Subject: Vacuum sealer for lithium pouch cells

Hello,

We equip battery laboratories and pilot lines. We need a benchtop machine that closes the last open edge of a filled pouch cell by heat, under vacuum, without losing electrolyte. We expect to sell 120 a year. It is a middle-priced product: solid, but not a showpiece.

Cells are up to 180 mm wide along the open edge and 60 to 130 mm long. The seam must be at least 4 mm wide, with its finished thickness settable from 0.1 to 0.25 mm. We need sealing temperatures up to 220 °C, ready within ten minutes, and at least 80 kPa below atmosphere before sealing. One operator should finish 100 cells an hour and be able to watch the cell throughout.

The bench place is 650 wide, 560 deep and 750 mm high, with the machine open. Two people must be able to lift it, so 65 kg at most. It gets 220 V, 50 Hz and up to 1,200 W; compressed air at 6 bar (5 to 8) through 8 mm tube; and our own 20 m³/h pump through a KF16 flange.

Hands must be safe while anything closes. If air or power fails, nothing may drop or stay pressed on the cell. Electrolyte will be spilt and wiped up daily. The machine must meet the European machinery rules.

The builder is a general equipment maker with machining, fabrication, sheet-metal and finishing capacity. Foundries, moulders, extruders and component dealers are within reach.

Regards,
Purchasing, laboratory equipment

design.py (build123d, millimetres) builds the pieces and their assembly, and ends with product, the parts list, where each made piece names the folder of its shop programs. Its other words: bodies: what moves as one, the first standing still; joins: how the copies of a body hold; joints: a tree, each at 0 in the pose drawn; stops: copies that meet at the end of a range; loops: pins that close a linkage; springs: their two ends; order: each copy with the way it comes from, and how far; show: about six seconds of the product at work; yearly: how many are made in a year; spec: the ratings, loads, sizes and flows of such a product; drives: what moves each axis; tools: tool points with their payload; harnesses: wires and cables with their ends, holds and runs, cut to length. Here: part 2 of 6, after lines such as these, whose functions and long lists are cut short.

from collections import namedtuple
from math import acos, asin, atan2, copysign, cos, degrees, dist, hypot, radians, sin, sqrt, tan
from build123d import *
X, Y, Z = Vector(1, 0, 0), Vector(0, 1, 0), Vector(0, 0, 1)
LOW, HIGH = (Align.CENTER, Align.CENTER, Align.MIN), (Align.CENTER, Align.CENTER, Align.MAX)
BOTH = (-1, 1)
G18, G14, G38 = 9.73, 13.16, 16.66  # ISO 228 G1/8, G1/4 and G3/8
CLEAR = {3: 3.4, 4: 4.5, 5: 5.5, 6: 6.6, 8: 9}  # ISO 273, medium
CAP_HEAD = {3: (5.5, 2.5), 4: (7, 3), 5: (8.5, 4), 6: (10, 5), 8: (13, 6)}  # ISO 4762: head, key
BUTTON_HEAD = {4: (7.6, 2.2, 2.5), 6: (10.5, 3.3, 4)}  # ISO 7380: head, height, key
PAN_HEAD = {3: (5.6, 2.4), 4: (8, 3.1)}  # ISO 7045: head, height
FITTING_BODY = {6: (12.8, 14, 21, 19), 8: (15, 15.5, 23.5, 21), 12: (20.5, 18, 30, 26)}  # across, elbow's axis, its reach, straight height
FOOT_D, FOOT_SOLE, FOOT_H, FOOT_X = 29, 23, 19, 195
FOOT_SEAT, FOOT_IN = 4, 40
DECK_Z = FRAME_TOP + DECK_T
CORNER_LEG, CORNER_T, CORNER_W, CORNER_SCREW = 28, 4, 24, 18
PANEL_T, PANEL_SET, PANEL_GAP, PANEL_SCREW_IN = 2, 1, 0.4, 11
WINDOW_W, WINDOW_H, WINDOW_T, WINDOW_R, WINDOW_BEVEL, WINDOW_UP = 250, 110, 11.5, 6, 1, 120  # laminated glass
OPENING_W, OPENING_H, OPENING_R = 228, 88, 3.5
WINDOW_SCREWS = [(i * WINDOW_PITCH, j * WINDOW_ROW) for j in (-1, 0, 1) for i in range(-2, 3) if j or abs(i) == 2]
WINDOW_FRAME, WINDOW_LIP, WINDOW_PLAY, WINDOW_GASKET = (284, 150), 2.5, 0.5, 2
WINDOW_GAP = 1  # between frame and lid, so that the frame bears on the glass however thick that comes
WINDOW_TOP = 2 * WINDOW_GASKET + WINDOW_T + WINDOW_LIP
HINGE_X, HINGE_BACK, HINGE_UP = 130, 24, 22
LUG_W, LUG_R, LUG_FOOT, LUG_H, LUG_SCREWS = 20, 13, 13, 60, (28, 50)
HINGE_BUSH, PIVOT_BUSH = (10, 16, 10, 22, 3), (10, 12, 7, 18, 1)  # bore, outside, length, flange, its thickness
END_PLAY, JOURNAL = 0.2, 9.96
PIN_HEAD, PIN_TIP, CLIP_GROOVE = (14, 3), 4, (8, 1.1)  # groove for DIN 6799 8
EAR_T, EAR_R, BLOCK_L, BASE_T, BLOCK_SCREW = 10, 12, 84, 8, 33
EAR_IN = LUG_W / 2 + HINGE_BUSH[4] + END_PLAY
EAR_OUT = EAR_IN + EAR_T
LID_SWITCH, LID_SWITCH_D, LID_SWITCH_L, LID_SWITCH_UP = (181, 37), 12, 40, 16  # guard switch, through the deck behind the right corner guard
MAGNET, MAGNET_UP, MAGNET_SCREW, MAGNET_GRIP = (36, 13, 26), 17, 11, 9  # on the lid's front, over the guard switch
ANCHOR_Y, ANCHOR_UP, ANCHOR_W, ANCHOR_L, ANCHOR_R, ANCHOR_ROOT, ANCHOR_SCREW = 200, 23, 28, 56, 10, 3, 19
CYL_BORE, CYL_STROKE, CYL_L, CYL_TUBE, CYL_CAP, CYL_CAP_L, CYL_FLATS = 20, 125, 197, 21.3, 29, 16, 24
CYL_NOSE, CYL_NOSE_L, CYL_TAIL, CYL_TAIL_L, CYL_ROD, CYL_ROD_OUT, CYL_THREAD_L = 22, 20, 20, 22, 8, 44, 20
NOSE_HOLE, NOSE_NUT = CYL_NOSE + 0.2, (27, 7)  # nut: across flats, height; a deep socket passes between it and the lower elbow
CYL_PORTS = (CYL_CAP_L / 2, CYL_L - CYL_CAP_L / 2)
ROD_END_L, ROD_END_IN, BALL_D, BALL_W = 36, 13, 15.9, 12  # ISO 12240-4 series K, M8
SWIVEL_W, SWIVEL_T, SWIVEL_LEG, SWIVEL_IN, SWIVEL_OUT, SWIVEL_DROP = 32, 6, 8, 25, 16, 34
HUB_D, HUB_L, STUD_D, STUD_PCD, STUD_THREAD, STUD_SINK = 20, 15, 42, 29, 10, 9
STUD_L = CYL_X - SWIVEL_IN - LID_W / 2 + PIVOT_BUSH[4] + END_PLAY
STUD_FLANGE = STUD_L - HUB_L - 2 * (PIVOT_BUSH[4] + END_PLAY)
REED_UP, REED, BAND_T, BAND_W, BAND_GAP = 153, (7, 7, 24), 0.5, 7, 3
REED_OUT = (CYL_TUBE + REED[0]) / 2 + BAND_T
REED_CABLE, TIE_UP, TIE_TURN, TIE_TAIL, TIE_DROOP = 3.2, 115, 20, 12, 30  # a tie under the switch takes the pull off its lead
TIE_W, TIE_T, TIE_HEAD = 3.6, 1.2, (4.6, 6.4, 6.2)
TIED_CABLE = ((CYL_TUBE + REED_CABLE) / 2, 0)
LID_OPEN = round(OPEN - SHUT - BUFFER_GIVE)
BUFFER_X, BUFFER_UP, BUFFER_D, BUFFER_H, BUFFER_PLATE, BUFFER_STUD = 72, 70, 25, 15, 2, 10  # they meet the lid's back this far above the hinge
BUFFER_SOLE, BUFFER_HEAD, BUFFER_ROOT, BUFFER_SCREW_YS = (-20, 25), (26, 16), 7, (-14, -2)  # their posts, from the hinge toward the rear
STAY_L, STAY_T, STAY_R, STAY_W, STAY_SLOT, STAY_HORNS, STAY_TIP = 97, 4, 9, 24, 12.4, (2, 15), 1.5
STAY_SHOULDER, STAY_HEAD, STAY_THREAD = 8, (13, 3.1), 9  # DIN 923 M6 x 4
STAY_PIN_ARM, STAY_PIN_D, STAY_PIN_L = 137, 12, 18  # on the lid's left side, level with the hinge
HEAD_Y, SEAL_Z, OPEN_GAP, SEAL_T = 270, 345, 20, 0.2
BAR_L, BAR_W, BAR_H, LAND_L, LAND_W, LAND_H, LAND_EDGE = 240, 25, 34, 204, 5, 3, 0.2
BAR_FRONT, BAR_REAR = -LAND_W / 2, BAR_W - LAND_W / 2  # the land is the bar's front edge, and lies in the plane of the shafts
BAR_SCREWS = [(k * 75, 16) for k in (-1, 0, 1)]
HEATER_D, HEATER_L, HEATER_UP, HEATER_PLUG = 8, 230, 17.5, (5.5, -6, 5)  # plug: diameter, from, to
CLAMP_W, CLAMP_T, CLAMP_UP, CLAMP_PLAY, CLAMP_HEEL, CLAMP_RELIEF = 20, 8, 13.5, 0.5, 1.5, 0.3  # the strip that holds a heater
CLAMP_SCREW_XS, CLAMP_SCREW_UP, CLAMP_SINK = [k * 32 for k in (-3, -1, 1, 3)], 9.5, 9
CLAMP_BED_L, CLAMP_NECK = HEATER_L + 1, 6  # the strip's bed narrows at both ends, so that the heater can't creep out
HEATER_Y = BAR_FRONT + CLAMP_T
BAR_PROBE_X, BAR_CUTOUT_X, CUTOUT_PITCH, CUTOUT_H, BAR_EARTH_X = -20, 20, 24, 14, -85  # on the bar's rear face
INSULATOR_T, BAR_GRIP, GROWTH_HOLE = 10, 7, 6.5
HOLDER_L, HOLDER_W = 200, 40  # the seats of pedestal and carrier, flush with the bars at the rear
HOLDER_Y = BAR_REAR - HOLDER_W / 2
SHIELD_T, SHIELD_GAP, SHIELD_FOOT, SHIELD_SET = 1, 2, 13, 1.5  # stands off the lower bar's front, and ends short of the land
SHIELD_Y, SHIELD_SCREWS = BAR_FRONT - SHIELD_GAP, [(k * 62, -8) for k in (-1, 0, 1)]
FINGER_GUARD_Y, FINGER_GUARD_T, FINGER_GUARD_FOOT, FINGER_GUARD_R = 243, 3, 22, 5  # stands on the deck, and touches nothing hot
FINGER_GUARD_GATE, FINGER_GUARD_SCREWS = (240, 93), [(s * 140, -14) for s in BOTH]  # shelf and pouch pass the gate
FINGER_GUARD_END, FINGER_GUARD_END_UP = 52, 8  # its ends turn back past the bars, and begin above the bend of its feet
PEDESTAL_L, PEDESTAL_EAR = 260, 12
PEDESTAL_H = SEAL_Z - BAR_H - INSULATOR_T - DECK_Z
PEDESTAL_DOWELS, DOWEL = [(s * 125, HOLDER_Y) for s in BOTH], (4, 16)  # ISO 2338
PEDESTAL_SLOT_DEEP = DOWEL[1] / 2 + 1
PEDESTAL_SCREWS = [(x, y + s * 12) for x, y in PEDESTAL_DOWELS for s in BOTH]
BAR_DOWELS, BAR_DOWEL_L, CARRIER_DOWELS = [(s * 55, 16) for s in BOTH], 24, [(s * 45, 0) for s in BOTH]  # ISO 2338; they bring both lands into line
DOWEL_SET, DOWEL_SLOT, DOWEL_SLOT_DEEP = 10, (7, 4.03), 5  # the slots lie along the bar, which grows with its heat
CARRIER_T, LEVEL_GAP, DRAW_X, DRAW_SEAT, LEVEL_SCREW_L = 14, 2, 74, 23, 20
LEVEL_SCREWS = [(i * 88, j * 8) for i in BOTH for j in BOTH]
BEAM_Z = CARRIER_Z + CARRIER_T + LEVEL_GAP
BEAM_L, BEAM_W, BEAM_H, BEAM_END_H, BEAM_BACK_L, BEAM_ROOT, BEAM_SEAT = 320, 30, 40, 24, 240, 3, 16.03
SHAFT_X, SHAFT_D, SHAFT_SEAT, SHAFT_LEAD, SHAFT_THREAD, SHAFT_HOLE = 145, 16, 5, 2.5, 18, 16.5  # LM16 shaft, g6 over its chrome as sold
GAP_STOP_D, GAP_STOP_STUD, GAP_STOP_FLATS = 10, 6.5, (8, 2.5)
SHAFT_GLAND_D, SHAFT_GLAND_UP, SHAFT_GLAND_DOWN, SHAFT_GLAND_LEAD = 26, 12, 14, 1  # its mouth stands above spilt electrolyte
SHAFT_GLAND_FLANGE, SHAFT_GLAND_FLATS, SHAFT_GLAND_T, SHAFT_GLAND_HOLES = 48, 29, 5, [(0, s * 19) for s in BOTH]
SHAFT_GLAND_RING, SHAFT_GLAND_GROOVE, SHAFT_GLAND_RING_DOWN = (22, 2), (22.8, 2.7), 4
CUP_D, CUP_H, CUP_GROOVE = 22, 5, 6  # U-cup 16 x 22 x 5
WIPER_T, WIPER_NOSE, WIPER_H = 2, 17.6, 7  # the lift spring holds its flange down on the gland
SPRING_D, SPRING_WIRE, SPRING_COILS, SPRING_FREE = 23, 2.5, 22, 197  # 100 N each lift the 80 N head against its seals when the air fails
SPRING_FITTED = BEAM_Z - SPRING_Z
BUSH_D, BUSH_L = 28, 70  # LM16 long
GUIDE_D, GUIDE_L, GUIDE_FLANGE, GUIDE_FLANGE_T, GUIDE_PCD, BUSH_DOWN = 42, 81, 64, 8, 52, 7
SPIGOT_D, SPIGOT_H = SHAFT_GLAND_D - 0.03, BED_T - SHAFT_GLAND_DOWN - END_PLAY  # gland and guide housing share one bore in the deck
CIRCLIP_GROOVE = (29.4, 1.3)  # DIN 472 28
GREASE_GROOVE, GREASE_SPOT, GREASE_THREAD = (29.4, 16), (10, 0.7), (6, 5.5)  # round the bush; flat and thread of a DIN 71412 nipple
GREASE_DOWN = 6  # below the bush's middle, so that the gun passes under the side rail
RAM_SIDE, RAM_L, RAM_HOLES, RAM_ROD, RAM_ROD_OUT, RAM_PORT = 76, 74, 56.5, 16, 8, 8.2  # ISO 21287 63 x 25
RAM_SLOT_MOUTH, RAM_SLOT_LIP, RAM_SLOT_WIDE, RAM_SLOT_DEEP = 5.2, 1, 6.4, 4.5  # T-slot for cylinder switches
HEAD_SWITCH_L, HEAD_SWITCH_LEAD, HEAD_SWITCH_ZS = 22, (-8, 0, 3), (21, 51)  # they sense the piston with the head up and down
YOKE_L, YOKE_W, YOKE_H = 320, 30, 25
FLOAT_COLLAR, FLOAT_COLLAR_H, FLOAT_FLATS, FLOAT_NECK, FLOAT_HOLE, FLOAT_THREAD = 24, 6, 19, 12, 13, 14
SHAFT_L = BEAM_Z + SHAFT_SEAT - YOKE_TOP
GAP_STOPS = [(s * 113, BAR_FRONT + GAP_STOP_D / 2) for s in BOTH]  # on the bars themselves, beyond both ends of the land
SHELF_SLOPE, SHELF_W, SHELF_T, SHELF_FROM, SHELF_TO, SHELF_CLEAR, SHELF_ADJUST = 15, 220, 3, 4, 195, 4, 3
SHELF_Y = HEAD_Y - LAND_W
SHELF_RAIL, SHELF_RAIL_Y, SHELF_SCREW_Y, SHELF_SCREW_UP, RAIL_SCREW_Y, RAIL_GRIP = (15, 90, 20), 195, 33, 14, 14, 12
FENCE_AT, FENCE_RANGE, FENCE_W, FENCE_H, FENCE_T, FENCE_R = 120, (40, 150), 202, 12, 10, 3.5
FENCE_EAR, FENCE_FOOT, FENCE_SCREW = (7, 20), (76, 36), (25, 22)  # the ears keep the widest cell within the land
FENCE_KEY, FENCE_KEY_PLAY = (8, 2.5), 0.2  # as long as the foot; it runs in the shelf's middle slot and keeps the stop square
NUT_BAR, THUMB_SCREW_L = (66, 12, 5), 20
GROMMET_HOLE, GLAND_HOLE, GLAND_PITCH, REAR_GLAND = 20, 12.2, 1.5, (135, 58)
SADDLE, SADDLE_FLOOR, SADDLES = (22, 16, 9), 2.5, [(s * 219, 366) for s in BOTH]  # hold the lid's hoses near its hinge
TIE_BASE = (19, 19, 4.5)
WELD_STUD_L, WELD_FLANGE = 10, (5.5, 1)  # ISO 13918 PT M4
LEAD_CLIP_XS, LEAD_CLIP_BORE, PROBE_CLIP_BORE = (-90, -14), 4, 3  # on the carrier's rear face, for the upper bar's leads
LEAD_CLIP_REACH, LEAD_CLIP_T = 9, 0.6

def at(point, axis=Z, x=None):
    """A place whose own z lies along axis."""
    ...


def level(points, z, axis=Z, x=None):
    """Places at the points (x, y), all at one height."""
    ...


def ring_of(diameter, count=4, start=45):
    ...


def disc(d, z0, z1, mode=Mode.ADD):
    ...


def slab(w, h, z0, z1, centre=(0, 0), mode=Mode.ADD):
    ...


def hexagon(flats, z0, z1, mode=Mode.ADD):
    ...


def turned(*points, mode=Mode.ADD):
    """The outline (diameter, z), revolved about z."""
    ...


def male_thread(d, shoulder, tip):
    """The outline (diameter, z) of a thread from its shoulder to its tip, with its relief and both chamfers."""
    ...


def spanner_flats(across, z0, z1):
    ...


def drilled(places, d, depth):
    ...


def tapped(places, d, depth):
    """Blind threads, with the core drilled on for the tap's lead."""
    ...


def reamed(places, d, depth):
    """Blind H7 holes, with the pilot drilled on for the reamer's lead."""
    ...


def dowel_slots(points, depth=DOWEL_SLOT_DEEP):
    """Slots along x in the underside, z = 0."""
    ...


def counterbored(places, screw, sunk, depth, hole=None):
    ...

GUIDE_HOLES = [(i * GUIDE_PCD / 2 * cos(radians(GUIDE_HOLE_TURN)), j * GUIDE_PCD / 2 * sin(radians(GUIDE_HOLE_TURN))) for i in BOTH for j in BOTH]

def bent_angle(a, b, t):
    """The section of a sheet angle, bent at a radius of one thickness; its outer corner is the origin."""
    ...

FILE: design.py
def make_window_frame():
    """Its foot lies on z = 0; the glass sits in its pocket, under the lip."""
    depth = WINDOW_TOP - WINDOW_GAP
    with BuildPart() as frame:
        with BuildSketch():
            RectangleRounded(*WINDOW_FRAME, WINDOW_R)
        extrude(amount=depth)
        with BuildSketch():
            RectangleRounded(WINDOW_W + 2 * WINDOW_PLAY, WINDOW_H + 2 * WINDOW_PLAY, WINDOW_R + WINDOW_PLAY)
        extrude(amount=depth - WINDOW_LIP, mode=Mode.SUBTRACT)
        with BuildSketch():
            RectangleRounded(OPENING_W, OPENING_H, OPENING_R)
        extrude(amount=depth, mode=Mode.SUBTRACT)
        chamfer(frame.edges().group_by(Axis.Z)[-1], WINDOW_BEVEL)
        drilled(level(WINDOW_SCREWS, depth), CLEAR[5], depth)
    return frame.part


def make_hinge_lug():
    """Bolts to the lid's back; the hinge's axis is x."""
    with BuildPart() as lug:
        with BuildSketch(Plane.YZ) as side:
            face = LUG_FOOT - HINGE_BACK
            Polygon((-HINGE_BACK, -LUG_R), (0, -LUG_R), (0, LUG_R), (face, LUG_R), (face, LUG_H), (-HINGE_BACK, LUG_H), align=None)
            fillet(side.vertices().sort_by_distance((face, LUG_R))[0], 6)
            Circle(LUG_R)
            Circle(HINGE_BUSH[1] / 2, mode=Mode.SUBTRACT)
        extrude(amount=LUG_W / 2, both=True)
        drilled(LUG_HOLES, CLEAR[5], LUG_FOOT)
    return lug.part


LUG_HOLES = [at((0, LUG_FOOT - HINGE_BACK, up), Y) for up in LUG_SCREWS]


def make_hinge_block():
    """A fork on the deck; the hinge's axis is x."""
    with BuildPart() as block:
        with BuildSketch(Plane.YZ):
            Rectangle(2 * EAR_R, HINGE_UP, align=(Align.CENTER, Align.MAX))
            Circle(EAR_R)
            Circle(HINGE_BUSH[0] / 2, mode=Mode.SUBTRACT)
        extrude(amount=EAR_OUT, both=True)
        slab(2 * EAR_IN, 2 * EAR_R, BASE_T - HINGE_UP, EAR_R, mode=Mode.SUBTRACT)
        slab(BLOCK_L, 2 * EAR_R, -HINGE_UP, BASE_T - HINGE_UP)
        drilled(level([(s * BLOCK_SCREW, 0) for s in BOTH], BASE_T - HINGE_UP), CLEAR[6], BASE_T)
    return block.part


CLIP_AT = 2 * EAR_OUT + END_PLAY  # from under the hinge pin's head


def make_hinge_pin():
    with BuildPart() as pin:
        (head, head_t), (groove, width), end = PIN_HEAD, CLIP_GROOVE, -CLIP_AT - PIN_TIP
        turned((0, head_t), (head, head_t), (head, 0), (JOURNAL, 0), (JOURNAL, -CLIP_AT), (groove, -CLIP_AT), (groove, -CLIP_AT - width),
               (JOURNAL, -CLIP_AT - width), (JOURNAL, end), (0, end))
        ends = pin.edges().filter_by(GeomType.CIRCLE).sort_by(Axis.Z)
        chamfer([ends[0], ends[-1]], 0.5)
    return pin.part


def make_pivot_stud():
    """A flanged journal on the lid's side, on which a cylinder's bracket swivels."""
    with BuildPart() as stud:
        turned((0, 0), (STUD_D, 0), (STUD_D, STUD_FLANGE), (JOURNAL, STUD_FLANGE), (JOURNAL, STUD_L), (0, STUD_L))
        chamfer(stud.edges().sort_by(Axis.Z)[-1], 0.3)
        tapped([at((0, 0, STUD_L))], 6, STUD_THREAD)
        with Locations(*level(ring_of(STUD_PCD), STUD_FLANGE)):
            CounterSinkHole(CLEAR[4] / 2, STUD_SINK / 2, counter_sink_angle=90)
    return stud.part


def make_swivel_bracket():
    """The cylinder's shoulder seats on z = 0; the leg and its hub lie toward the lid, at -x."""
    inner = -SWIVEL_IN - SWIVEL_LEG
    with BuildPart() as bracket:
        with BuildSketch(Plane.YZ.offset(inner)):
            Rectangle(SWIVEL_W, SWIVEL_DROP, align=(Align.CENTER, Align.MAX))
            with Locations((0, -SWIVEL_DROP)):
                Circle(SWIVEL_W / 2)
        extrude(amount=SWIVEL_LEG)
        slab(SWIVEL_OUT - inner, SWIVEL_W, -SWIVEL_T, 0, ((SWIVEL_OUT + inner) / 2, 0))
        with Locations(at((-SWIVEL_IN, 0, -SWIVEL_DROP), X)):
            Cylinder(HUB_D / 2, HUB_L, align=HIGH)
            Cylinder(PIVOT_BUSH[1] / 2, HUB_L, align=HIGH, mode=Mode.SUBTRACT)
        drilled([at((0, 0, 0))], NOSE_HOLE, SWIVEL_T)  # ISO 6432 nose
    return bracket.part


def make_anchor_lug():
    """Stands on the deck's edge; the rod end's shoulder screw goes into its +x face, and the stay's into the other face of the left one."""
    with BuildPart() as lug:
        with BuildSketch(Plane.YZ) as side:
            Rectangle(ANCHOR_L, BASE_T, align=(Align.CENTER, Align.MIN))
            Rectangle(2 * ANCHOR_R, ANCHOR_UP, align=(Align.CENTER, Align.MIN))
            fillet([side.vertices().sort_by_distance((s * ANCHOR_R, BASE_T))[0] for s in BOTH], ANCHOR_ROOT)
            with Locations((0, ANCHOR_UP)):
                Circle(ANCHOR_R)
        extrude(amount=ANCHOR_W / 2, both=True)
        tapped([at((s * ANCHOR_W / 2, 0, ANCHOR_UP), X * s) for s in BOTH], 6, 13)
        drilled(level([(0, s * ANCHOR_SCREW) for s in BOTH], BASE_T), CLEAR[6], BASE_T)
    return lug.part


BUFFER_SEAT = Pos(0, 0, HINGE_UP) * Rot(-LID_OPEN, 0, 0) * at((0, BUFFER_H - HINGE_BACK, BUFFER_UP), -Y)  # on its post


def make_buffer_post():
    """Stands on the deck under the hinge's axis, and leans back; its head lies parallel to the open lid's back."""
    (toe, heel), (high, deep) = BUFFER_SOLE, BUFFER_HEAD
    head = [(BUFFER_SEAT * Pos(0, v, w)).position for v, w in ((high / 2, -deep), (high / 2, 0), (-high / 2, 0))]
    with BuildPart() as post:
        with BuildSketch(Plane.YZ) as side:
            Polygon((toe, 0), (heel, 0), *[(corner.Y, corner.Z) for corner in head], (BUFFER_ROOT, BASE_T), (toe, BASE_T), align=None)
            fillet(side.vertices().sort_by_distance((BUFFER_ROOT, BASE_T))[0], 5.5)
        extrude(amount=BUFFER_D / 2, both=True)
        tapped([BUFFER_SEAT], 6, BUFFER_STUD + 2)
        drilled(level([(0, y) for y in BUFFER_SCREW_YS], BASE_T), CLEAR[6], BASE_T)
    return post.part


def make_lid_stay():
    """Holds the lid up for work under it. Its short horn passes under the open lid's pin; once the lid has sunk into the fork, it can't be knocked away."""
    short, long = (STAY_L + horn for horn in STAY_HORNS)
    with BuildPart() as stay:
        with BuildSketch() as outline:
            Circle(STAY_R)
            Polygon((0, STAY_R), (0, -STAY_R), (STAY_L - STAY_SLOT, -STAY_W / 2), (long, -STAY_W / 2), (long, 0), (short, 0), (short, STAY_W / 2),
                    (STAY_L - STAY_SLOT, STAY_W / 2), align=None)
            SlotCenterPoint((long, 0), (STAY_L, 0), STAY_SLOT, mode=Mode.SUBTRACT)
            fillet(outline.vertices().filter_by(lambda corner: corner.X > STAY_L + 1), STAY_TIP)
            Circle((STAY_SHOULDER + END_PLAY) / 2, mode=Mode.SUBTRACT)
        extrude(amount=STAY_T)
    return stay.part


def make_stay_pin():
    return make_sleeve(CLEAR[5], STAY_PIN_D, STAY_PIN_L)


# ================================================================ sealing head
def bar_rear(x):
    """A place on a sealing bar's rear face, level with the heater."""
    return at((x, BAR_REAR, HEATER_UP), Y)


def make_lower_bar():
    """Its back lies on z = 0, the sealing land faces +z. The heater lies in the floor of a channel, and comes out toward the operator."""
    shoulder, channel = BAR_H - LAND_H, CLAMP_W / 2 + CLAMP_PLAY
    with BuildPart() as bar:
        slab(BAR_L, BAR_W, 0, shoulder, (0, BAR_REAR - BAR_W / 2))
        slab(LAND_L, LAND_W, shoulder, BAR_H)
        chamfer(bar.edges().group_by(Axis.Z)[-1], LAND_EDGE)  # so that the land doesn't cut the film
        slab(BAR_L, CLAMP_T, CLAMP_UP - channel, CLAMP_UP + channel, (0, HEATER_Y - CLAMP_T / 2), Mode.SUBTRACT)
        drilled([at((BAR_L / 2, HEATER_Y, HEATER_UP), X, -Y)], HEATER_D, BAR_L)
        tapped([at((x, HEATER_Y, CLAMP_SCREW_UP), -Y) for x in CLAMP_SCREW_XS], 4, 9.5)
        tapped(level(BAR_SCREWS, 0, -Z), 5, 9.2)
        dowel_slots(BAR_DOWELS)
        drilled(level(GAP_STOPS, shoulder), 5, shoulder - CLAMP_UP - channel)  # M5
        tapped([bar_rear(BAR_PROBE_X)], 6, 6.5)
        tapped([bar_rear(BAR_CUTOUT_X + s * CUTOUT_PITCH / 2) for s in BOTH], 3, 6.5)
        tapped([bar_rear(BAR_EARTH_X)], 4, 6.5)
    return bar.part


def make_upper_bar():
    lower = make_lower_bar()
    with BuildPart() as bar:
        add(lower)
        mirror(about=Plane.XY, mode=Mode.REPLACE)
    return bar.part


CLAMP_HOLES = level([(x, CLAMP_SCREW_UP - HEATER_UP) for x in CLAMP_SCREW_XS], CLAMP_T)


def make_heater_clamp():
    """The heater's axis is x. The strip bears on the heater and on a heel; it is relieved between them, so that its screws squeeze the heater."""
    middle = CLAMP_UP - HEATER_UP
    with BuildPart() as strip:
        slab(BAR_L, CLAMP_W, 0, CLAMP_T, (0, middle))
        slab(BAR_L, CLAMP_W, 0, CLAMP_RELIEF, (0, middle + CLAMP_HEEL), Mode.SUBTRACT)
        with BuildSketch():
            SlotCenterToCenter(CLAMP_BED_L, HEATER_D)
            split(bisect_by=Plane.ZX)
        revolve(axis=Axis.X, mode=Mode.SUBTRACT)
        drilled([at((BAR_L / 2, 0, 0), X)], CLAMP_NECK, BAR_L)
        with Locations(*CLAMP_HOLES):
            CounterSinkHole(CLEAR[4] / 2, CLAMP_SINK / 2, counter_sink_angle=90)
    return strip.part


def make_gap_stop():
    """Its head is as high as the land. The upper bar's stops land on the lower bar's, whose shims, 0.1 to 0.25, are then the gap at any heat and vacuum."""
    with BuildPart() as stop:
        turned((0, LAND_H), (GAP_STOP_D, LAND_H), (GAP_STOP_D, 0), *male_thread(5, 0, -GAP_STOP_STUD), (0, -GAP_STOP_STUD))
        spanner_flats(GAP_STOP_FLATS[0], LAND_H - GAP_STOP_FLATS[1], LAND_H)
    return stop.part


def make_heat_shield():
    """Keeps the cell's body and the fingers off the lower bar's front; its foot leads the heat away into pedestal and deck."""
    with BuildPart() as shield:
        with BuildSketch(Plane((0, 0, 0), -Y, -X)):
            add(bent_angle(SHIELD_FOOT, INSULATOR_T + BAR_H - SHIELD_SET, SHIELD_T))
        extrude(amount=LAND_L / 2, both=True)
        fillet(shield.edges().filter_by(Axis.Y).group_by(Axis.Z)[-1] + shield.edges().filter_by(Axis.Z).group_by(Axis.Y)[0], 3)
        drilled(level(SHIELD_SCREWS, SHIELD_T), CLEAR[3], SHIELD_T)
    return shield.part


SHIELD_THREADS = [(x, SHIELD_Y + y) for x, y in SHIELD_SCREWS]


def make_finger_guard():
    """Keeps the hands off upper bar, carrier and beam, and off both bars' ends. The rear face of its front lies on y = 0, its two feet on z = 0."""
    (gate_w, gate_h), t, back = FINGER_GUARD_GATE, FINGER_GUARD_T, FINGER_GUARD_END
    with BuildPart() as guard:
        with BuildSketch(Plane((0, 0, 0), -Y, -X)):
            add(bent_angle(FINGER_GUARD_FOOT, BEAM_Z + BEAM_H - DECK_Z, FINGER_GUARD_T))
        extrude(amount=BEAM_L / 2, both=True)
        with BuildSketch(Plane.XY.offset(FINGER_GUARD_END_UP)):  # the ends pass outside the beam
            with Locations((0, back)):
                RectangleRounded(BEAM_L + 4 * t, 2 * (back + t), 2 * t)
                RectangleRounded(BEAM_L + 2 * t, 2 * back, t, mode=Mode.SUBTRACT)
                Rectangle(BEAM_L + 4 * t, back + t, align=(Align.CENTER, Align.MIN), mode=Mode.SUBTRACT)
        extrude(amount=BEAM_Z + BEAM_H - DECK_Z - FINGER_GUARD_END_UP)
        with BuildSketch(Plane.XZ):
            RectangleRounded(gate_w, 2 * gate_h, FINGER_GUARD_R)
        extrude(amount=FINGER_GUARD_FOOT, mode=Mode.SUBTRACT)
        fillet(guard.edges().filter_by(Axis.X).group_by(Axis.Y)[-1] + guard.edges().filter_by(Axis.Z).group_by(Axis.Y)[0], FINGER_GUARD_R)
        drilled(level(FINGER_GUARD_SCREWS, FINGER_GUARD_T), CLEAR[4], FINGER_GUARD_T)
    return guard.part


def bar_hole(x):
    """The middle screw places a bar along its length; the outer holes leave it room to grow."""
    return CLEAR[5] if x == 0 else GROWTH_HOLE


def make_insulator():
    with BuildPart() as strip:
        slab(HOLDER_L, BAR_W, 0, INSULATOR_T, (0, BAR_REAR - BAR_W / 2))
        for x, y in BAR_SCREWS:
            drilled([at((x, y, INSULATOR_T))], bar_hole(x), INSULATOR_T)
        drilled(level(BAR_DOWELS, INSULATOR_T), CLEAR[DOWEL[0]], INSULATOR_T)
    return strip.part


def make_pedestal():
    """The left dowel places it on the deck; the right one stands in a slot, and only sets its direction."""
    left, right = PEDESTAL_DOWELS
    with BuildPart() as pedestal:
        slab(PEDESTAL_L, HOLDER_W, 0, PEDESTAL_EAR, (0, HOLDER_Y))
        slab(HOLDER_L, HOLDER_W, 0, PEDESTAL_H, (0, HOLDER_Y))
        drilled(level(PEDESTAL_SCREWS, PEDESTAL_EAR), CLEAR[5], PEDESTAL_EAR)
        drilled(level([left], PEDESTAL_EAR), DOWEL[0], PEDESTAL_EAR)  # H7
        dowel_slots([right], PEDESTAL_SLOT_DEEP)
        for x, y in BAR_SCREWS:
            counterbored([at((x, y, 0), -Z)], 5, PEDESTAL_H - BAR_GRIP, PEDESTAL_H, bar_hole(x))
        tapped(level(SHIELD_THREADS, PEDESTAL_H), 3, 6.5)
        reamed(level(BAR_DOWELS, PEDESTAL_H), DOWEL[0], DOWEL_SET + 0.5)
    return pedestal.part


LEAD_CLIPS = [at((x, BAR_REAR, CARRIER_T / 2), Y, X * s) for x, s in zip(LEAD_CLIP_XS, BOTH)]


def make_carrier():
    with BuildPart() as carrier:
        slab(HOLDER_L, HOLDER_W, 0, CARRIER_T, (0, HOLDER_Y))
        for x, y in BAR_SCREWS:
            counterbored([at((x, y, CARRIER_T))], 5, CARRIER_T - BAR_GRIP, CARRIER_T, bar_hole(x))
        drilled(level([(s * DRAW_X, 0) for s in BOTH], CARRIER_T), 6, CARRIER_T)  # M6
        reamed(level(BAR_DOWELS, 0, -Z) + level(CARRIER_DOWELS, CARRIER_T), DOWEL[0], DOWEL_SET + 0.5)
        tapped(LEAD_CLIPS, 4, 9)
    return carrier.part


def make_beam():
    """Underside on z = 0. Two draw screws pull the carrier against four levelling screws."""
    with BuildPart() as beam:
        with BuildSketch(Plane.XZ) as side:
            Rectangle(BEAM_L, BEAM_END_H, align=(Align.CENTER, Align.MIN))
            Rectangle(BEAM_BACK_L, BEAM_H, align=(Align.CENTER, Align.MIN))
            fillet([side.vertices().sort_by_distance((s * BEAM_BACK_L / 2, BEAM_END_H))[0] for s in BOTH], BEAM_ROOT)
        extrude(amount=BEAM_W / 2, both=True)
        seats = level([(s * SHAFT_X, 0) for s in BOTH], 0, -Z)
        drilled(seats, BEAM_SEAT, SHAFT_SEAT)  # bored to slip over the ground shaft
        drilled(seats, CLEAR[8], BEAM_END_H)
        dowel_slots(CARRIER_DOWELS)
        counterbored(level([(s * DRAW_X, 0) for s in BOTH], BEAM_H), 6, BEAM_H - DRAW_SEAT, BEAM_H)
        drilled(level(LEVEL_SCREWS, BEAM_H), 6, BEAM_H)  # M6
        drilled(level(LEVEL_SCREWS, BEAM_H), CLEAR[6], BEAM_H - LEVEL_SCREW_L + LEVEL_GAP)
    return beam.part


def make_guide_shaft():
    """The lower taper leads into the ball bush, the upper one into U-cup and wiper."""
    with BuildPart() as shaft:
        turned((0, 0), (SHAFT_D - 2, 0), (SHAFT_D, SHAFT_LEAD), (SHAFT_D, SHAFT_L - SHAFT_LEAD), (SHAFT_D - 2, SHAFT_L), (0, SHAFT_L))
        tapped([at((0, 0, SHAFT_L)), at((0, 0, 0), -Z)], 8, SHAFT_THREAD)
    return shaft.part


def make_yoke():
    with BuildPart() as yoke:
        slab(YOKE_L, YOKE_W, -YOKE_H, 0)
        drilled(level([(s * SHAFT_X, 0) for s in BOTH], 0), CLEAR[8], YOKE_H)
        drilled([at((0, 0, 0))], FLOAT_HOLE, YOKE_H)
    return yoke.part


FLOAT_SHOULDER = FLOAT_COLLAR_H + YOKE_H + END_PLAY


def make_floating_stud():
    """Screws into the cylinder's rod at z = 0. The yoke floats on its neck, between collar and washer."""
    end = -FLOAT_SHOULDER - FLOAT_THREAD
    with BuildPart() as stud:
        turned((0, FLOAT_THREAD), *male_thread(10, 0, FLOAT_THREAD)[::-1], (FLOAT_COLLAR, 0), (FLOAT_COLLAR, -FLOAT_COLLAR_H), (FLOAT_NECK, -FLOAT_COLLAR_H),
               (FLOAT_NECK, -FLOAT_SHOULDER), *male_thread(8, -FLOAT_SHOULDER, end), (0, end))
        spanner_flats(FLOAT_FLATS, -FLOAT_COLLAR_H, 0)
    return stud.part


GREASE_PORT = at((GUIDE_D / 2, 0, -BUSH_DOWN - BUSH_L / 2 - GREASE_DOWN), X)


def make_guide_housing():
    """Its flange seats under the deck on z = 0. The ball bush goes in from below; the spigot's end keeps the U-cup in its gland."""
    with BuildPart() as housing:
        turned((0, SPIGOT_H), (SPIGOT_D, SPIGOT_H), (SPIGOT_D, 0), (GUIDE_FLANGE, 0), (GUIDE_FLANGE, -GUIDE_FLANGE_T),
               (GUIDE_D, -GUIDE_FLANGE_T), (GUIDE_D, -GUIDE_L), (0, -GUIDE_L))
        disc(SHAFT_HOLE, -GUIDE_L, SPIGOT_H, Mode.SUBTRACT)
        disc(BUSH_D, -GUIDE_L, -BUSH_DOWN, Mode.SUBTRACT)  # H7
        ends = housing.edges().filter_by(GeomType.CIRCLE).group_by(Axis.Z)
        chamfer([*ends[0], ends[-1].sort_by(SortBy.RADIUS)[-1]], 0.5)
        disc(CIRCLIP_GROOVE[0], -BUSH_DOWN - BUSH_L - CIRCLIP_GROOVE[1], -BUSH_DOWN - BUSH_L, Mode.SUBTRACT)
        drilled(level(GUIDE_HOLES, 0), CLEAR[5], GUIDE_FLANGE_T)
        disc(GREASE_GROOVE[0], *[GREASE_PORT.position.Z + s * GREASE_GROOVE[1] / 2 for s in BOTH], Mode.SUBTRACT)
        drilled([GREASE_PORT], *GREASE_SPOT)
        drilled([GREASE_PORT], GREASE_THREAD[0], GUIDE_D / 2)
    return housing.part


def make_shaft_gland():
    """Its flange seats on the deck at z = 0. The U-cup lies in its spigot, and comes off over the shaft's top with it."""
    root, width = SHAFT_GLAND_GROOVE
    low, high = (s * width / 2 - SHAFT_GLAND_RING_DOWN for s in BOTH)
    with BuildPart() as gland:
        turned((SHAFT_HOLE, -SHAFT_GLAND_DOWN), (SPIGOT_D, -SHAFT_GLAND_DOWN), (SPIGOT_D, low), (root, low), (root, high), (SPIGOT_D, high), (SPIGOT_D, 0),
               (SHAFT_GLAND_FLANGE, 0), (SHAFT_GLAND_FLANGE, SHAFT_GLAND_T), (SHAFT_GLAND_D, SHAFT_GLAND_T), (SHAFT_GLAND_D, SHAFT_GLAND_UP),
               (SHAFT_HOLE, SHAFT_GLAND_UP))
        disc(CUP_D, -SHAFT_GLAND_DOWN, CUP_GROOVE - SHAFT_GLAND_DOWN, Mode.SUBTRACT)
        chamfer(gland.edges().filter_by(GeomType.CIRCLE).group_by(Axis.Z)[0], 0.5)
        spanner_flats(SHAFT_GLAND_FLATS, 0, SHAFT_GLAND_T)  # to clear the pedestal
        drilled(level(SHAFT_GLAND_HOLES, SHAFT_GLAND_T), CLEAR[4], SHAFT_GLAND_T)
    return gland.part


def make_lift_spring():
    return make_sleeve(SPRING_D - 2 * SPRING_WIRE, SPRING_D, SPRING_FITTED)


SLOPE = at((0, SHELF_Y, SEAL_Z)) * Rot(SHELF_SLOPE, 0, 0)  # the shelf's top face, at the seal
SHELF_SCREWS = [at((i * (SHELF_W / 2 + SHELF_T), SHELF_RAIL_Y + j * SHELF_SCREW_Y, DECK_Z + SHELF_SCREW_UP), X * i, Z) for i in BOTH for j in BOTH]


def make_shelf():
    """A channel with its top on z = 0. The legs are cut level with the deck and slotted to set its height."""
    from_machine = SLOPE.inverse()
    with BuildPart() as shelf:
        with BuildSketch(Plane.XZ.offset(SHELF_FROM)):
            with Locations((0, DECK_Z - SEAL_Z)):
                RectangleRounded(SHELF_W + 2 * SHELF_T, 2 * (SEAL_Z - DECK_Z), 2 * SHELF_T)
                RectangleRounded(SHELF_W, 2 * (SEAL_Z - DECK_Z - SHELF_T), SHELF_T, mode=Mode.SUBTRACT)
        extrude(amount=SHELF_TO - SHELF_FROM)
        split(bisect_by=Plane(from_machine * at((0, 0, DECK_Z + SHELF_CLEAR))))
        split(bisect_by=Plane(at((0, -SHELF_FROM, -3 * SHELF_T), -Y) * Rot(-2 * SHELF_SLOPE, 0, 0)))  # the legs clear the pedestal
        with BuildSketch():
            with Locations(*[(s * FENCE_SCREW[0], -sum(FENCE_RANGE) / 2 - FENCE_SCREW[1]) for s in BOTH]):
                SlotOverall(FENCE_RANGE[1] - FENCE_RANGE[0] + 4, CLEAR[4], rotation=90)
            with Locations((0, -(sum(FENCE_RANGE) + FENCE_FOOT[1]) / 2)):
                RectangleRounded(FENCE_KEY[0] + FENCE_KEY_PLAY, FENCE_RANGE[1] - FENCE_RANGE[0] + FENCE_FOOT[1] + 4, SHELF_T / 2)
        extrude(amount=-SHELF_T, mode=Mode.SUBTRACT)
        with BuildSketch(*[Plane(from_machine * screw) for screw in SHELF_SCREWS]):
            SlotCenterToCenter(2 * SHELF_ADJUST, CLEAR[4])
        extrude(amount=-SHELF_T, mode=Mode.SUBTRACT)
    return shelf.part


def make_shelf_rail():
    width, length, height = SHELF_RAIL
    with BuildPart() as rail:
        slab(width, length, 0, height)
        counterbored(level([(0, s * RAIL_SCREW_Y) for s in BOTH], height), 5, height - RAIL_GRIP, height)
        drilled([at((width / 2, s * SHELF_SCREW_Y, SHELF_SCREW_UP), X) for s in BOTH], 4, width)  # M4
    return rail.part


FENCE_SCREWS = [(s * FENCE_SCREW[0], -FENCE_SCREW[1]) for s in BOTH]


def make_cell_stop():
    """The cell's bottom edge rests against y = 0, between two ears; both corners are relieved."""
    (ear_w, ear_l), back = FENCE_EAR, (Align.CENTER, Align.MAX)
    with BuildPart() as fence:
        with BuildSketch() as outline:
            Rectangle(FENCE_W + 2 * ear_w, FENCE_T, align=back)
            Rectangle(*FENCE_FOOT, align=back)
            fillet(outline.vertices().filter_by(lambda corner: corner.Y < -1), FENCE_R)
            with Locations((0, ear_l / 2)), GridLocations(FENCE_W + ear_w, 0, 2, 1):
                Rectangle(ear_w, ear_l)
            fillet(outline.vertices().group_by(Axis.Y)[-1], 2)
            with GridLocations(FENCE_W - 2 * FENCE_R, 0, 2, 1):
                Circle(FENCE_R, mode=Mode.SUBTRACT)
        extrude(amount=FENCE_H)
        slab(FENCE_KEY[0], FENCE_FOOT[1], -FENCE_KEY[1], 0, (0, -FENCE_FOOT[1] / 2))
        drilled(level(FENCE_SCREWS, FENCE_H), CLEAR[4], FENCE_H)
    return fence.part


def make_nut_bar():
    with BuildPart() as bar:
        with BuildSketch():
            RectangleRounded(*NUT_BAR[:2], 2)
        extrude(amount=-NUT_BAR[2])
        drilled(level([(x, 0) for x, _ in FENCE_SCREWS], 0), 4, NUT_BAR[2])  # M4
    return bar.part


# ================================================================ standard parts
def shank(d, length):
    turned((0, 0), (d, 0), (d, 0.12 * d - length), (0.76 * d, -length), (0, -length))


def make_cap_screw(d, length):
    head, key = CAP_HEAD[d]
    with BuildPart() as screw:
        turned((0, 0), (head, 0), (head, 0.9 * d), (head - 0.2 * d, d), (0, d))
        hexagon(key, 0.45 * d, d, Mode.SUBTRACT)
        shank(d, length)
    return screw.part

def dome(d, z0, rim, z1, flat):
    """A round head from z0: upright to rim, then curving in to a flat at z1."""
    with BuildSketch(Plane.XZ, mode=Mode.PRIVATE) as outline:
        with BuildLine():
            Polyline((flat / 2, z1), (0, z1), (0, z0), (d / 2, z0), (d / 2, rim))
            SagittaArc((d / 2, rim), (flat / 2, z1), -0.2 * (z1 - rim))
        make_face()
    revolve(outline.sketch, Axis.Z)


def make_button_screw(d, length):
    head, height, key = BUTTON_HEAD[d]
    with BuildPart() as screw:
        dome(head, 0, 0.15 * height, height, 1.25 * key)
        hexagon(key, 0.35 * height, height, Mode.SUBTRACT)
        shank(d, length)
    return screw.part


def make_pan_screw(d, length):
    head, height = PAN_HEAD[d]
    with BuildPart() as screw:
        dome(head, 0, 0.45 * height, height, 0.6 * head)
        slab(d, d / 4, 0.3 * height, height, mode=Mode.SUBTRACT)
        slab(d / 4, d, 0.3 * height, height, mode=Mode.SUBTRACT)
        shank(d, length)
    return screw.part


def make_sunk_screw(d, length):
    with BuildPart() as screw:
        turned((0, 0), (2.24 * d, 0), (d, -0.62 * d), (d, -length), (0, -length))
        hexagon(0.6 * d, -0.5 * d, 0, Mode.SUBTRACT)
    return screw.part


def make_set_screw(d, length):
    with BuildPart() as screw:
        shank(d, length)
        hexagon(d / 2, -d / 2, 0, Mode.SUBTRACT)
    return screw.part


def make_shoulder_screw():
    with BuildPart() as screw:
        turned((0, -11), (6, -11), (6, -2.6), (4.6, -2.6), (4.6, 0), (7.98, 0), (7.98, BALL_W), (13, BALL_W), (13, BALL_W + 5.5), (0, BALL_W + 5.5))
        hexagon(4, BALL_W + 2.2, BALL_W + 5.5, Mode.SUBTRACT)
    return screw.part


def make_stay_screw():
    (head, height), shoulder = STAY_HEAD, STAY_T + END_PLAY
    with BuildPart() as screw:
        turned((0, shoulder + height), (head, shoulder + height), (head, shoulder), (STAY_SHOULDER, shoulder), (STAY_SHOULDER, 0),
               *male_thread(6, 0, -STAY_THREAD), (0, -STAY_THREAD))
        slab(head, 1.6, shoulder + height / 2, shoulder + height, mode=Mode.SUBTRACT)
    return screw.part


def make_thumb_screw():
    with BuildPart() as screw:
        turned((0, 0), (8, 0), (8, 6), (16, 6), (16, 9), (15, 9.5), (0, 9.5))
        shank(4, THUMB_SCREW_L)
    return screw.part


def make_weld_stud():
    with BuildPart() as stud:
        disc(WELD_FLANGE[0], 0, WELD_FLANGE[1])
        disc(4, 0, WELD_STUD_L)
    return stud.part


def make_dowel(length):
    with BuildPart() as pin:
        disc(DOWEL[0], 0, length)
        chamfer(pin.edges().filter_by(GeomType.CIRCLE), 0.4)
    return pin.part


def make_nut(d, flats, height):
    with BuildPart() as nut:
        hexagon(flats, 0, height)
        turned((d, 0), (flats - 0.2, 0), (1.2 * flats, 0.06 * flats), (1.2 * flats, height - 0.06 * flats), (flats - 0.2, height), (d, height), mode=Mode.INTERSECT)
    return nut.part


def make_lock_nut():
    with BuildPart() as nut:
        hexagon(13, 0, 6.8)
        turned((0, 6.8), (12.2, 6.8), (10.4, 9.2), (0, 9.2))
        disc(8, 0, 9.2, Mode.SUBTRACT)
    return nut.part


def make_sleeve(bore, outside, length):
    """Washers, plain bushes and rings."""
    with BuildPart() as sleeve:
        turned((bore, 0), (outside, 0), (outside, length), (bore, length))
    return sleeve.part


def make_spring_washer(outside, width, t):
    """A split spring washer, pressed flat."""
    with BuildPart() as washer:
        turned((outside - 2 * width, 0), (outside, 0), (outside, t), (outside - 2 * width, t))
        with Locations(Location((outside / 2, 0, t / 2), (30, 0, 0))):
            Box(outside / 2, 0.3, 4 * t, mode=Mode.SUBTRACT)
    return washer.part


def make_flanged_bush(bore, outside, length, flange, t):
    with BuildPart() as bush:
        turned((bore, t), (flange, t), (flange, 0), (outside, 0), (outside, t - length), (bore, t - length))
    return bush.part


def make_e_clip():
    with BuildPart() as clip:
        turned((8, 0), (16, 0), (16, 1), (8, 1))
        slab(8, 6.8, 0, 1, (4, 0), Mode.SUBTRACT)
    return clip.part


def make_bore_circlip():
    with BuildPart() as clip:
        turned((24, 0), (29.4, 0), (29.4, 1.2), (24, 1.2))
        slab(15, 6, 0, 1.2, (10, 0), Mode.SUBTRACT)
    return clip.part


def make_o_ring(bore, cord):
    with BuildPart() as ring:
        Torus((bore + cord) / 2, cord / 2)
    return ring.part


def make_cord_ring(line, cord):
    """An O-ring as it lies in a groove along a rounded rectangle."""
    with BuildPart() as ring:
        with BuildSketch(mode=Mode.PRIVATE) as track:
            RectangleRounded(*line)
        path = track.sketch.wire()
        with BuildSketch(Plane(path @ 0, z_dir=path % 0)):
            Circle(cord / 2)
        sweep(path=path)
    return ring.part


def make_shaft_seal():
    """U-cup, heel on z = 0, lips toward +z."""
    inner = [(0.4, 0), (0.4, 2), (0, CUP_H - 0.9), (0.8, CUP_H), (2, CUP_H)]  # beyond the shaft's diameter; the outer lip is its mirror image
    with BuildPart() as seal:
        turned(*[(SHAFT_D + d, z) for d, z in inner], ((SHAFT_D + CUP_D) / 2, CUP_H / 2), *[(CUP_D - d, z) for d, z in inner[::-1]])
    return seal.part


def make_shaft_wiper():
    """A hat with its flange on z = 0 and its lip toward +z."""
    with BuildPart() as wiper:
        turned((SHAFT_HOLE, 0), (SHAFT_GLAND_D, 0), (SHAFT_GLAND_D, WIPER_T), (WIPER_NOSE, WIPER_T), (WIPER_NOSE, WIPER_H - 1), (SHAFT_D, WIPER_H))
    return wiper.part


def make_buffer():
    with BuildPart() as buffer:
        disc(BUFFER_D, BUFFER_PLATE, BUFFER_H)
        fillet(buffer.edges().sort_by(Axis.Z)[-1], 2)
    return buffer.part


def make_buffer_plate():
    """The steel that a buffer's rubber is bonded to, with its stud."""
    with BuildPart() as plate:
        disc(BUFFER_D, 0, BUFFER_PLATE)
        shank(6, BUFFER_STUD)
    return plate.part


def make_ball_bush():
    """Sealed at both ends; grease gets in by a hole at its middle."""
    shell = make_sleeve(SHAFT_D + 0.04, BUSH_D, BUSH_L)
    with BuildPart() as bush:
        add(shell)
        chamfer(bush.edges().filter_by(GeomType.CIRCLE).group_by(SortBy.RADIUS)[-1], 0.3)
        drilled([at((BUSH_D / 2, 0, BUSH_L / 2), X)], 3, BUSH_D / 2)
    return bush.part


def make_grease_nipple():
    d, length = GREASE_THREAD
    with BuildPart() as nipple:
        disc(d, -length, 0)
        chamfer(nipple.edges().group_by(Axis.Z)[0], 0.6)
        with BuildSketch():
            RegularPolygon(3.5, 6, major_radius=False, rotation=30)
        extrude(amount=3)
        turned((0, 3), (6, 3), (4.9, 4.4), (4.9, 5.8), (6.5, 6.8), (6.5, 7.9), (3.2, 10.5), (2, 10.5), (2, 10), (0, 10))
        with Locations((0, 0, 9.6)):
            Sphere(0.9)  # the ball that closes it
        disc(2.5, -length, 3, Mode.SUBTRACT)
    return nipple.part


def make_foot():
    with BuildPart() as foot:
        turned((5.3, 0), (FOOT_D, 0), (FOOT_SOLE, -FOOT_H), (11, -FOOT_H), (11, -FOOT_SEAT), (5.3, -FOOT_SEAT))
        fillet(foot.edges().group_by(Axis.Z)[0].sort_by(SortBy.RADIUS)[-1], 2)
    return foot.part


CORNER_HOLES = [at((CORNER_SCREW, CORNER_T, 0), Y, X), at((CORNER_T, CORNER_SCREW, 0), X, Y)]


def make_corner_bracket():
    with BuildPart() as bracket:
        with BuildSketch():
            Polygon((0, 0), (CORNER_LEG, 0), (CORNER_LEG, CORNER_T), (CORNER_T, CORNER_LEG), (0, CORNER_LEG), align=None)
            with Locations((PANEL_SCREW_IN, PANEL_SCREW_IN)):
                Circle(2, mode=Mode.SUBTRACT)
        extrude(amount=CORNER_W / 2, both=True)
        slab(CORNER_LEG, CORNER_LEG, CORNER_T - CORNER_W / 2, CORNER_W / 2 - CORNER_T, (CORNER_T + CORNER_LEG / 2,) * 2, Mode.SUBTRACT)
        drilled(CORNER_HOLES, CLEAR[6], CORNER_T)
    return bracket.part


def make_slot_nut():
    half = [(3.5, -5), (5.3, -3.2), (5.3, 0), (2.95, 0), (2.95, 0.9)]
    with BuildPart() as nut:
        with BuildSketch(Plane.YZ):
            Polygon(*half, *[(-u, v) for u, v in half[::-1]], align=None)
        extrude(amount=8.5, both=True)
        disc(6, -5, 0.9, Mode.SUBTRACT)
    return nut.part


def make_grommet():
    bore, lip = FITTING_BODY[8][0], GROMMET_HOLE + 4
    with BuildPart() as grommet:
        turned((bore, 2), (lip, 2), (lip, 0), (GROMMET_HOLE, 0), (GROMMET_HOLE, -PANEL_T), (lip, -PANEL_T), (lip, -PANEL_T - 2), (bore, -PANEL_T - 2))
    return grommet.part


def make_gland():
    with BuildPart() as gland:
        turned((0, -8), (12, -8), (12, 5.5), (16.7, 5.5), (16.7, 16), (12, 22), (0, 22))
        hexagon(15, 0, 3.5)
        disc(3.4, -8, 22, Mode.SUBTRACT)
    return gland.part


def make_tie_saddle():
    """The bundle lies along y; the tie passes under it along x, over the screw's head."""
    width, length, height = SADDLE
    with BuildPart() as saddle:
        slab(length, width, 0, height)
        slab(length, 9, height - 4, height - 2, mode=Mode.SUBTRACT)
        drilled([at((0, 0, height))], 8.5, height - SADDLE_FLOOR)
        drilled([at((0, 0, height))], CLEAR[4], height)
    return saddle.part


def clip_eye(bore):
    return at((LEAD_CLIP_REACH, 0, bore / 2 + LEAD_CLIP_T), Y)


def make_lead_clip(bore):
    with BuildPart() as clip:
        slab(LEAD_CLIP_REACH + 4.5, 9, 0, LEAD_CLIP_T, ((LEAD_CLIP_REACH - 4.5) / 2, 0))
        with Locations(clip_eye(bore)):
            Cylinder(bore / 2 + LEAD_CLIP_T, 9)
            Cylinder(bore / 2, 9, mode=Mode.SUBTRACT)
        drilled([at((0, 0, LEAD_CLIP_T))], CLEAR[4], LEAD_CLIP_T)
    return clip.part


def make_tie_base():
    width, length, height = TIE_BASE
    with BuildPart() as base:
        slab(width, length, 0, 2)
        slab(7, 8, 0, height)
        slab(7, 4, 2, height - 1, mode=Mode.SUBTRACT)
    return base.part


# ================================================================ cylinders
def make_lid_cylinder():
    """The shoulder behind the nose lies on z = 0, the rod leaves toward -z, the ports face +x."""
    with BuildPart() as body:
        disc(CYL_CAP, 0, CYL_CAP_L)
        disc(CYL_CAP, CYL_L - CYL_CAP_L, CYL_L)
        chamfer(body.edges().filter_by(GeomType.CIRCLE), 0.8)
        slab(CYL_FLATS, CYL_FLATS, 0, CYL_L, mode=Mode.INTERSECT)
        disc(CYL_TUBE, CYL_CAP_L, CYL_L - CYL_CAP_L)
        disc(CYL_NOSE, -CYL_NOSE_L, 0)
        disc(CYL_TAIL, CYL_L, CYL_L + CYL_TAIL_L)
        chamfer([body.edges().sort_by(Axis.Z)[k] for k in (0, -1)], 1.2)
        for s in BOTH:
            slab(CYL_TAIL, 4, CYL_L + 3, CYL_L + CYL_TAIL_L, (0, s * 10), Mode.SUBTRACT)
        drilled([at((0, 8, CYL_L + CYL_TAIL_L - 10), Y)], 8, 16)  # rear eye, unused
        disc(CYL_BORE, CYL_CAP_L, CYL_L - CYL_CAP_L, Mode.SUBTRACT)
        disc(CYL_ROD + 0.1, -CYL_NOSE_L, CYL_CAP_L, Mode.SUBTRACT)
        drilled([at((CYL_FLATS / 2, 0, z), X) for z in CYL_PORTS], G18, 7)
    return body.part


def make_lid_rod():
    """Drawn fully in, in the cylinder's coordinates."""
    with BuildPart() as rod:
        disc(CYL_BORE - 0.1, CYL_CAP_L + CYL_STROKE, CYL_L - CYL_CAP_L)
        disc(CYL_ROD, -CYL_ROD_OUT, CYL_CAP_L + CYL_STROKE)
        spanner_flats(7, CYL_THREAD_L - CYL_ROD_OUT, -CYL_NOSE_L - 0.5)
    return rod.part


def make_rod_end():
    """The eye's axis is x, the shank points to +z."""
    with BuildPart() as end:
        Cylinder(11, 9, rotation=(0, 90, 0))
        turned((0, 8), (8.5, 8), (8.5, 11), (12.5, 17), (12.5, ROD_END_L), (0, ROD_END_L))
        hexagon(14, ROD_END_L - 5, ROD_END_L)
        drilled([at((0, 0, ROD_END_L))], 8, 16)
        Sphere(BALL_D / 2 + 0.03, rotation=(0, 90, 0), mode=Mode.SUBTRACT)
    return end.part


def make_rod_end_ball():
    with BuildPart() as ball:
        Sphere(BALL_D / 2, rotation=(0, 90, 0))
        Box(BALL_W, BALL_D + 1, BALL_D + 1, mode=Mode.INTERSECT)
        drilled([at((BALL_W / 2, 0, 0), X)], 8, BALL_W)
    return ball.part


def make_reed_switch():
    with BuildPart() as switch:
        with Locations((REED_OUT, 0, 0)):
            Box(*REED)
        fillet(switch.edges().filter_by(Axis.Y).group_by(Axis.X)[-1], 1.5)
    return switch.part


BAND_SCREW = at((-CYL_TUBE / 2 - 5, -BAND_GAP / 2 - BAND_T, BAND_W / 2 - 1), -Y)


def make_reed_band():
    """A strap round the barrel, drawn tight by a screw through its two ears, opposite the switch."""
    with BuildPart() as band:
        with BuildSketch(Plane.XY.offset(-1)):
            Circle(CYL_TUBE / 2 + BAND_T)
            Rectangle(CYL_TUBE / 2 + 8.5, BAND_GAP + 2 * BAND_T, align=(Align.MAX, Align.CENTER))
            Circle(CYL_TUBE / 2, mode=Mode.SUBTRACT)
            Rectangle(CYL_TUBE, BAND_GAP, align=(Align.MAX, Align.CENTER), mode=Mode.SUBTRACT)
        extrude(amount=BAND_W)
        drilled([BAND_SCREW], 3, BAND_GAP + 2 * BAND_T)
        drilled([BAND_SCREW], CLEAR[3], BAND_T)
    return band.part


def make_reed_tie():
    """A cable tie, closed round the barrel and the switch's lead, with its head at the front."""
    r = CYL_TUBE / 2
    lean = degrees(acos((r - REED_CABLE / 2) / TIED_CABLE[0]))  # where the strap leaves the barrel
    head = Rot(0, 0, -TIE_TURN) * Pos(0, r + (TIE_T + TIE_HEAD[1]) / 2)
    with BuildPart() as strap:
        with BuildSketch():
            for grow, mode in ((TIE_T, Mode.ADD), (0, Mode.SUBTRACT)):
                with BuildLine(mode=Mode.PRIVATE) as loop:
                    barrel = CenterArc((0, 0), r + grow, lean, 360 - 2 * lean)
                    lead = CenterArc(TIED_CABLE, REED_CABLE / 2 + grow, -lean, 2 * lean)
                    Line(lead @ 1, barrel @ 0)
                    Line(barrel @ 1, lead @ 0)
                make_face(loop.edges(), mode=mode)
        extrude(amount=TIE_W / 2, both=True)
        with BuildSketch(Plane(head * at((0, 0, 0), X))):
            RectangleRounded(*TIE_HEAD[1:], TIE_T)
        extrude(amount=TIE_HEAD[0] / 2, both=True)
        with Locations(head * Rot(0, TIE_DROOP, TIE_TURN)):
            Box(TIE_HEAD[0] / 2 + TIE_TAIL, TIE_T, TIE_W, align=(Align.MIN, Align.CENTER, Align.CENTER))
    return strap.part


RAM_PORTS = [at((0, -RAM_SIDE / 2, z), -Y, Z) for z in (RAM_PORT, RAM_L - RAM_PORT)]


def make_seal_cylinder():
    """The rear face lies on z = 0, the rod leaves toward +z, the ports face -y."""
    with BuildPart() as body:
        with BuildSketch():
            RectangleRounded(RAM_SIDE, RAM_SIDE, 6.5)
            with GridLocations(RAM_HOLES, RAM_HOLES, 2, 2):
                Circle(3.4, mode=Mode.SUBTRACT)
            for under, wide in ((0, RAM_SLOT_MOUTH), (RAM_SLOT_LIP, RAM_SLOT_WIDE)):
                with PolarLocations(RAM_SIDE / 2 - under, 3, angular_range=270):
                    Rectangle(RAM_SLOT_DEEP - under, wide, align=(Align.MAX, Align.CENTER), mode=Mode.SUBTRACT)
        extrude(amount=RAM_L)
        drilled(RAM_PORTS, G18, 7.5)
        disc(RAM_ROD + 0.1, 2 * RAM_PORT, RAM_L, Mode.SUBTRACT)
    return body.part


def make_seal_rod():
    top = RAM_L + RAM_ROD_OUT
    with BuildPart() as rod:
        disc(RAM_ROD, 2 * RAM_PORT, top)
        spanner_flats(13, RAM_L + 1, top)
        drilled([at((0, 0, top))], 10, 16)
    return rod.part


def make_head_switch():
    """Lies along x in the cylinder's slot, flush on z = 0; its set screw jacks it against the slot's lips."""
    with BuildPart() as switch:
        slab(HEAD_SWITCH_L, RAM_SLOT_WIDE - 0.2, 0.2 - RAM_SLOT_DEEP, -RAM_SLOT_LIP)
        slab(HEAD_SWITCH_L, RAM_SLOT_MOUTH - 0.2, -RAM_SLOT_LIP, 0)
        with Locations(HEAD_SWITCH_LEAD[:2]):
            disc(4.5, 0, HEAD_SWITCH_LEAD[2])
        disc(3, -RAM_SLOT_DEEP, 0, Mode.SUBTRACT)
    return switch.part


def make_lid_switch():
    """A threaded barrel; the deck's top is z = 0, and the cable leaves its lower end."""
    with BuildPart() as barrel:
        disc(LID_SWITCH_D, LID_SWITCH_UP - LID_SWITCH_L, LID_SWITCH_UP)
        chamfer(barrel.edges().filter_by(GeomType.CIRCLE), 0.6)
    return barrel.part


MAGNET_HOLES = level([(s * MAGNET_SCREW, 0) for s in BOTH], MAGNET_GRIP)


def make_lid_magnet():
    with BuildPart() as case:
        with BuildSketch():
            RectangleRounded(*MAGNET[:2], 2)
        extrude(amount=MAGNET[2])
        drilled(MAGNET_HOLES, CLEAR[4], MAGNET_GRIP)
        with Locations(*MAGNET_HOLES):
            disc(8, 0, MAGNET[2], Mode.SUBTRACT)
    return case.part


# ================================================================ heating
def make_heater():
    with BuildPart() as heater:
        disc(HEATER_D, -HEATER_L, 0)
        disc(*HEATER_PLUG, Mode.SUBTRACT)
    return heater.part


def make_heater_plug():
    """The ceramic end that keeps the leads off the sheath."""
    with BuildPart() as plug:
        disc(*HEATER_PLUG)
    return plug.part


def make_thermocouple():
    with BuildPart() as probe:
        disc(6, -5, 0)
        hexagon(8, 0, 4)
        disc(4, 4, 8)
    return probe.part
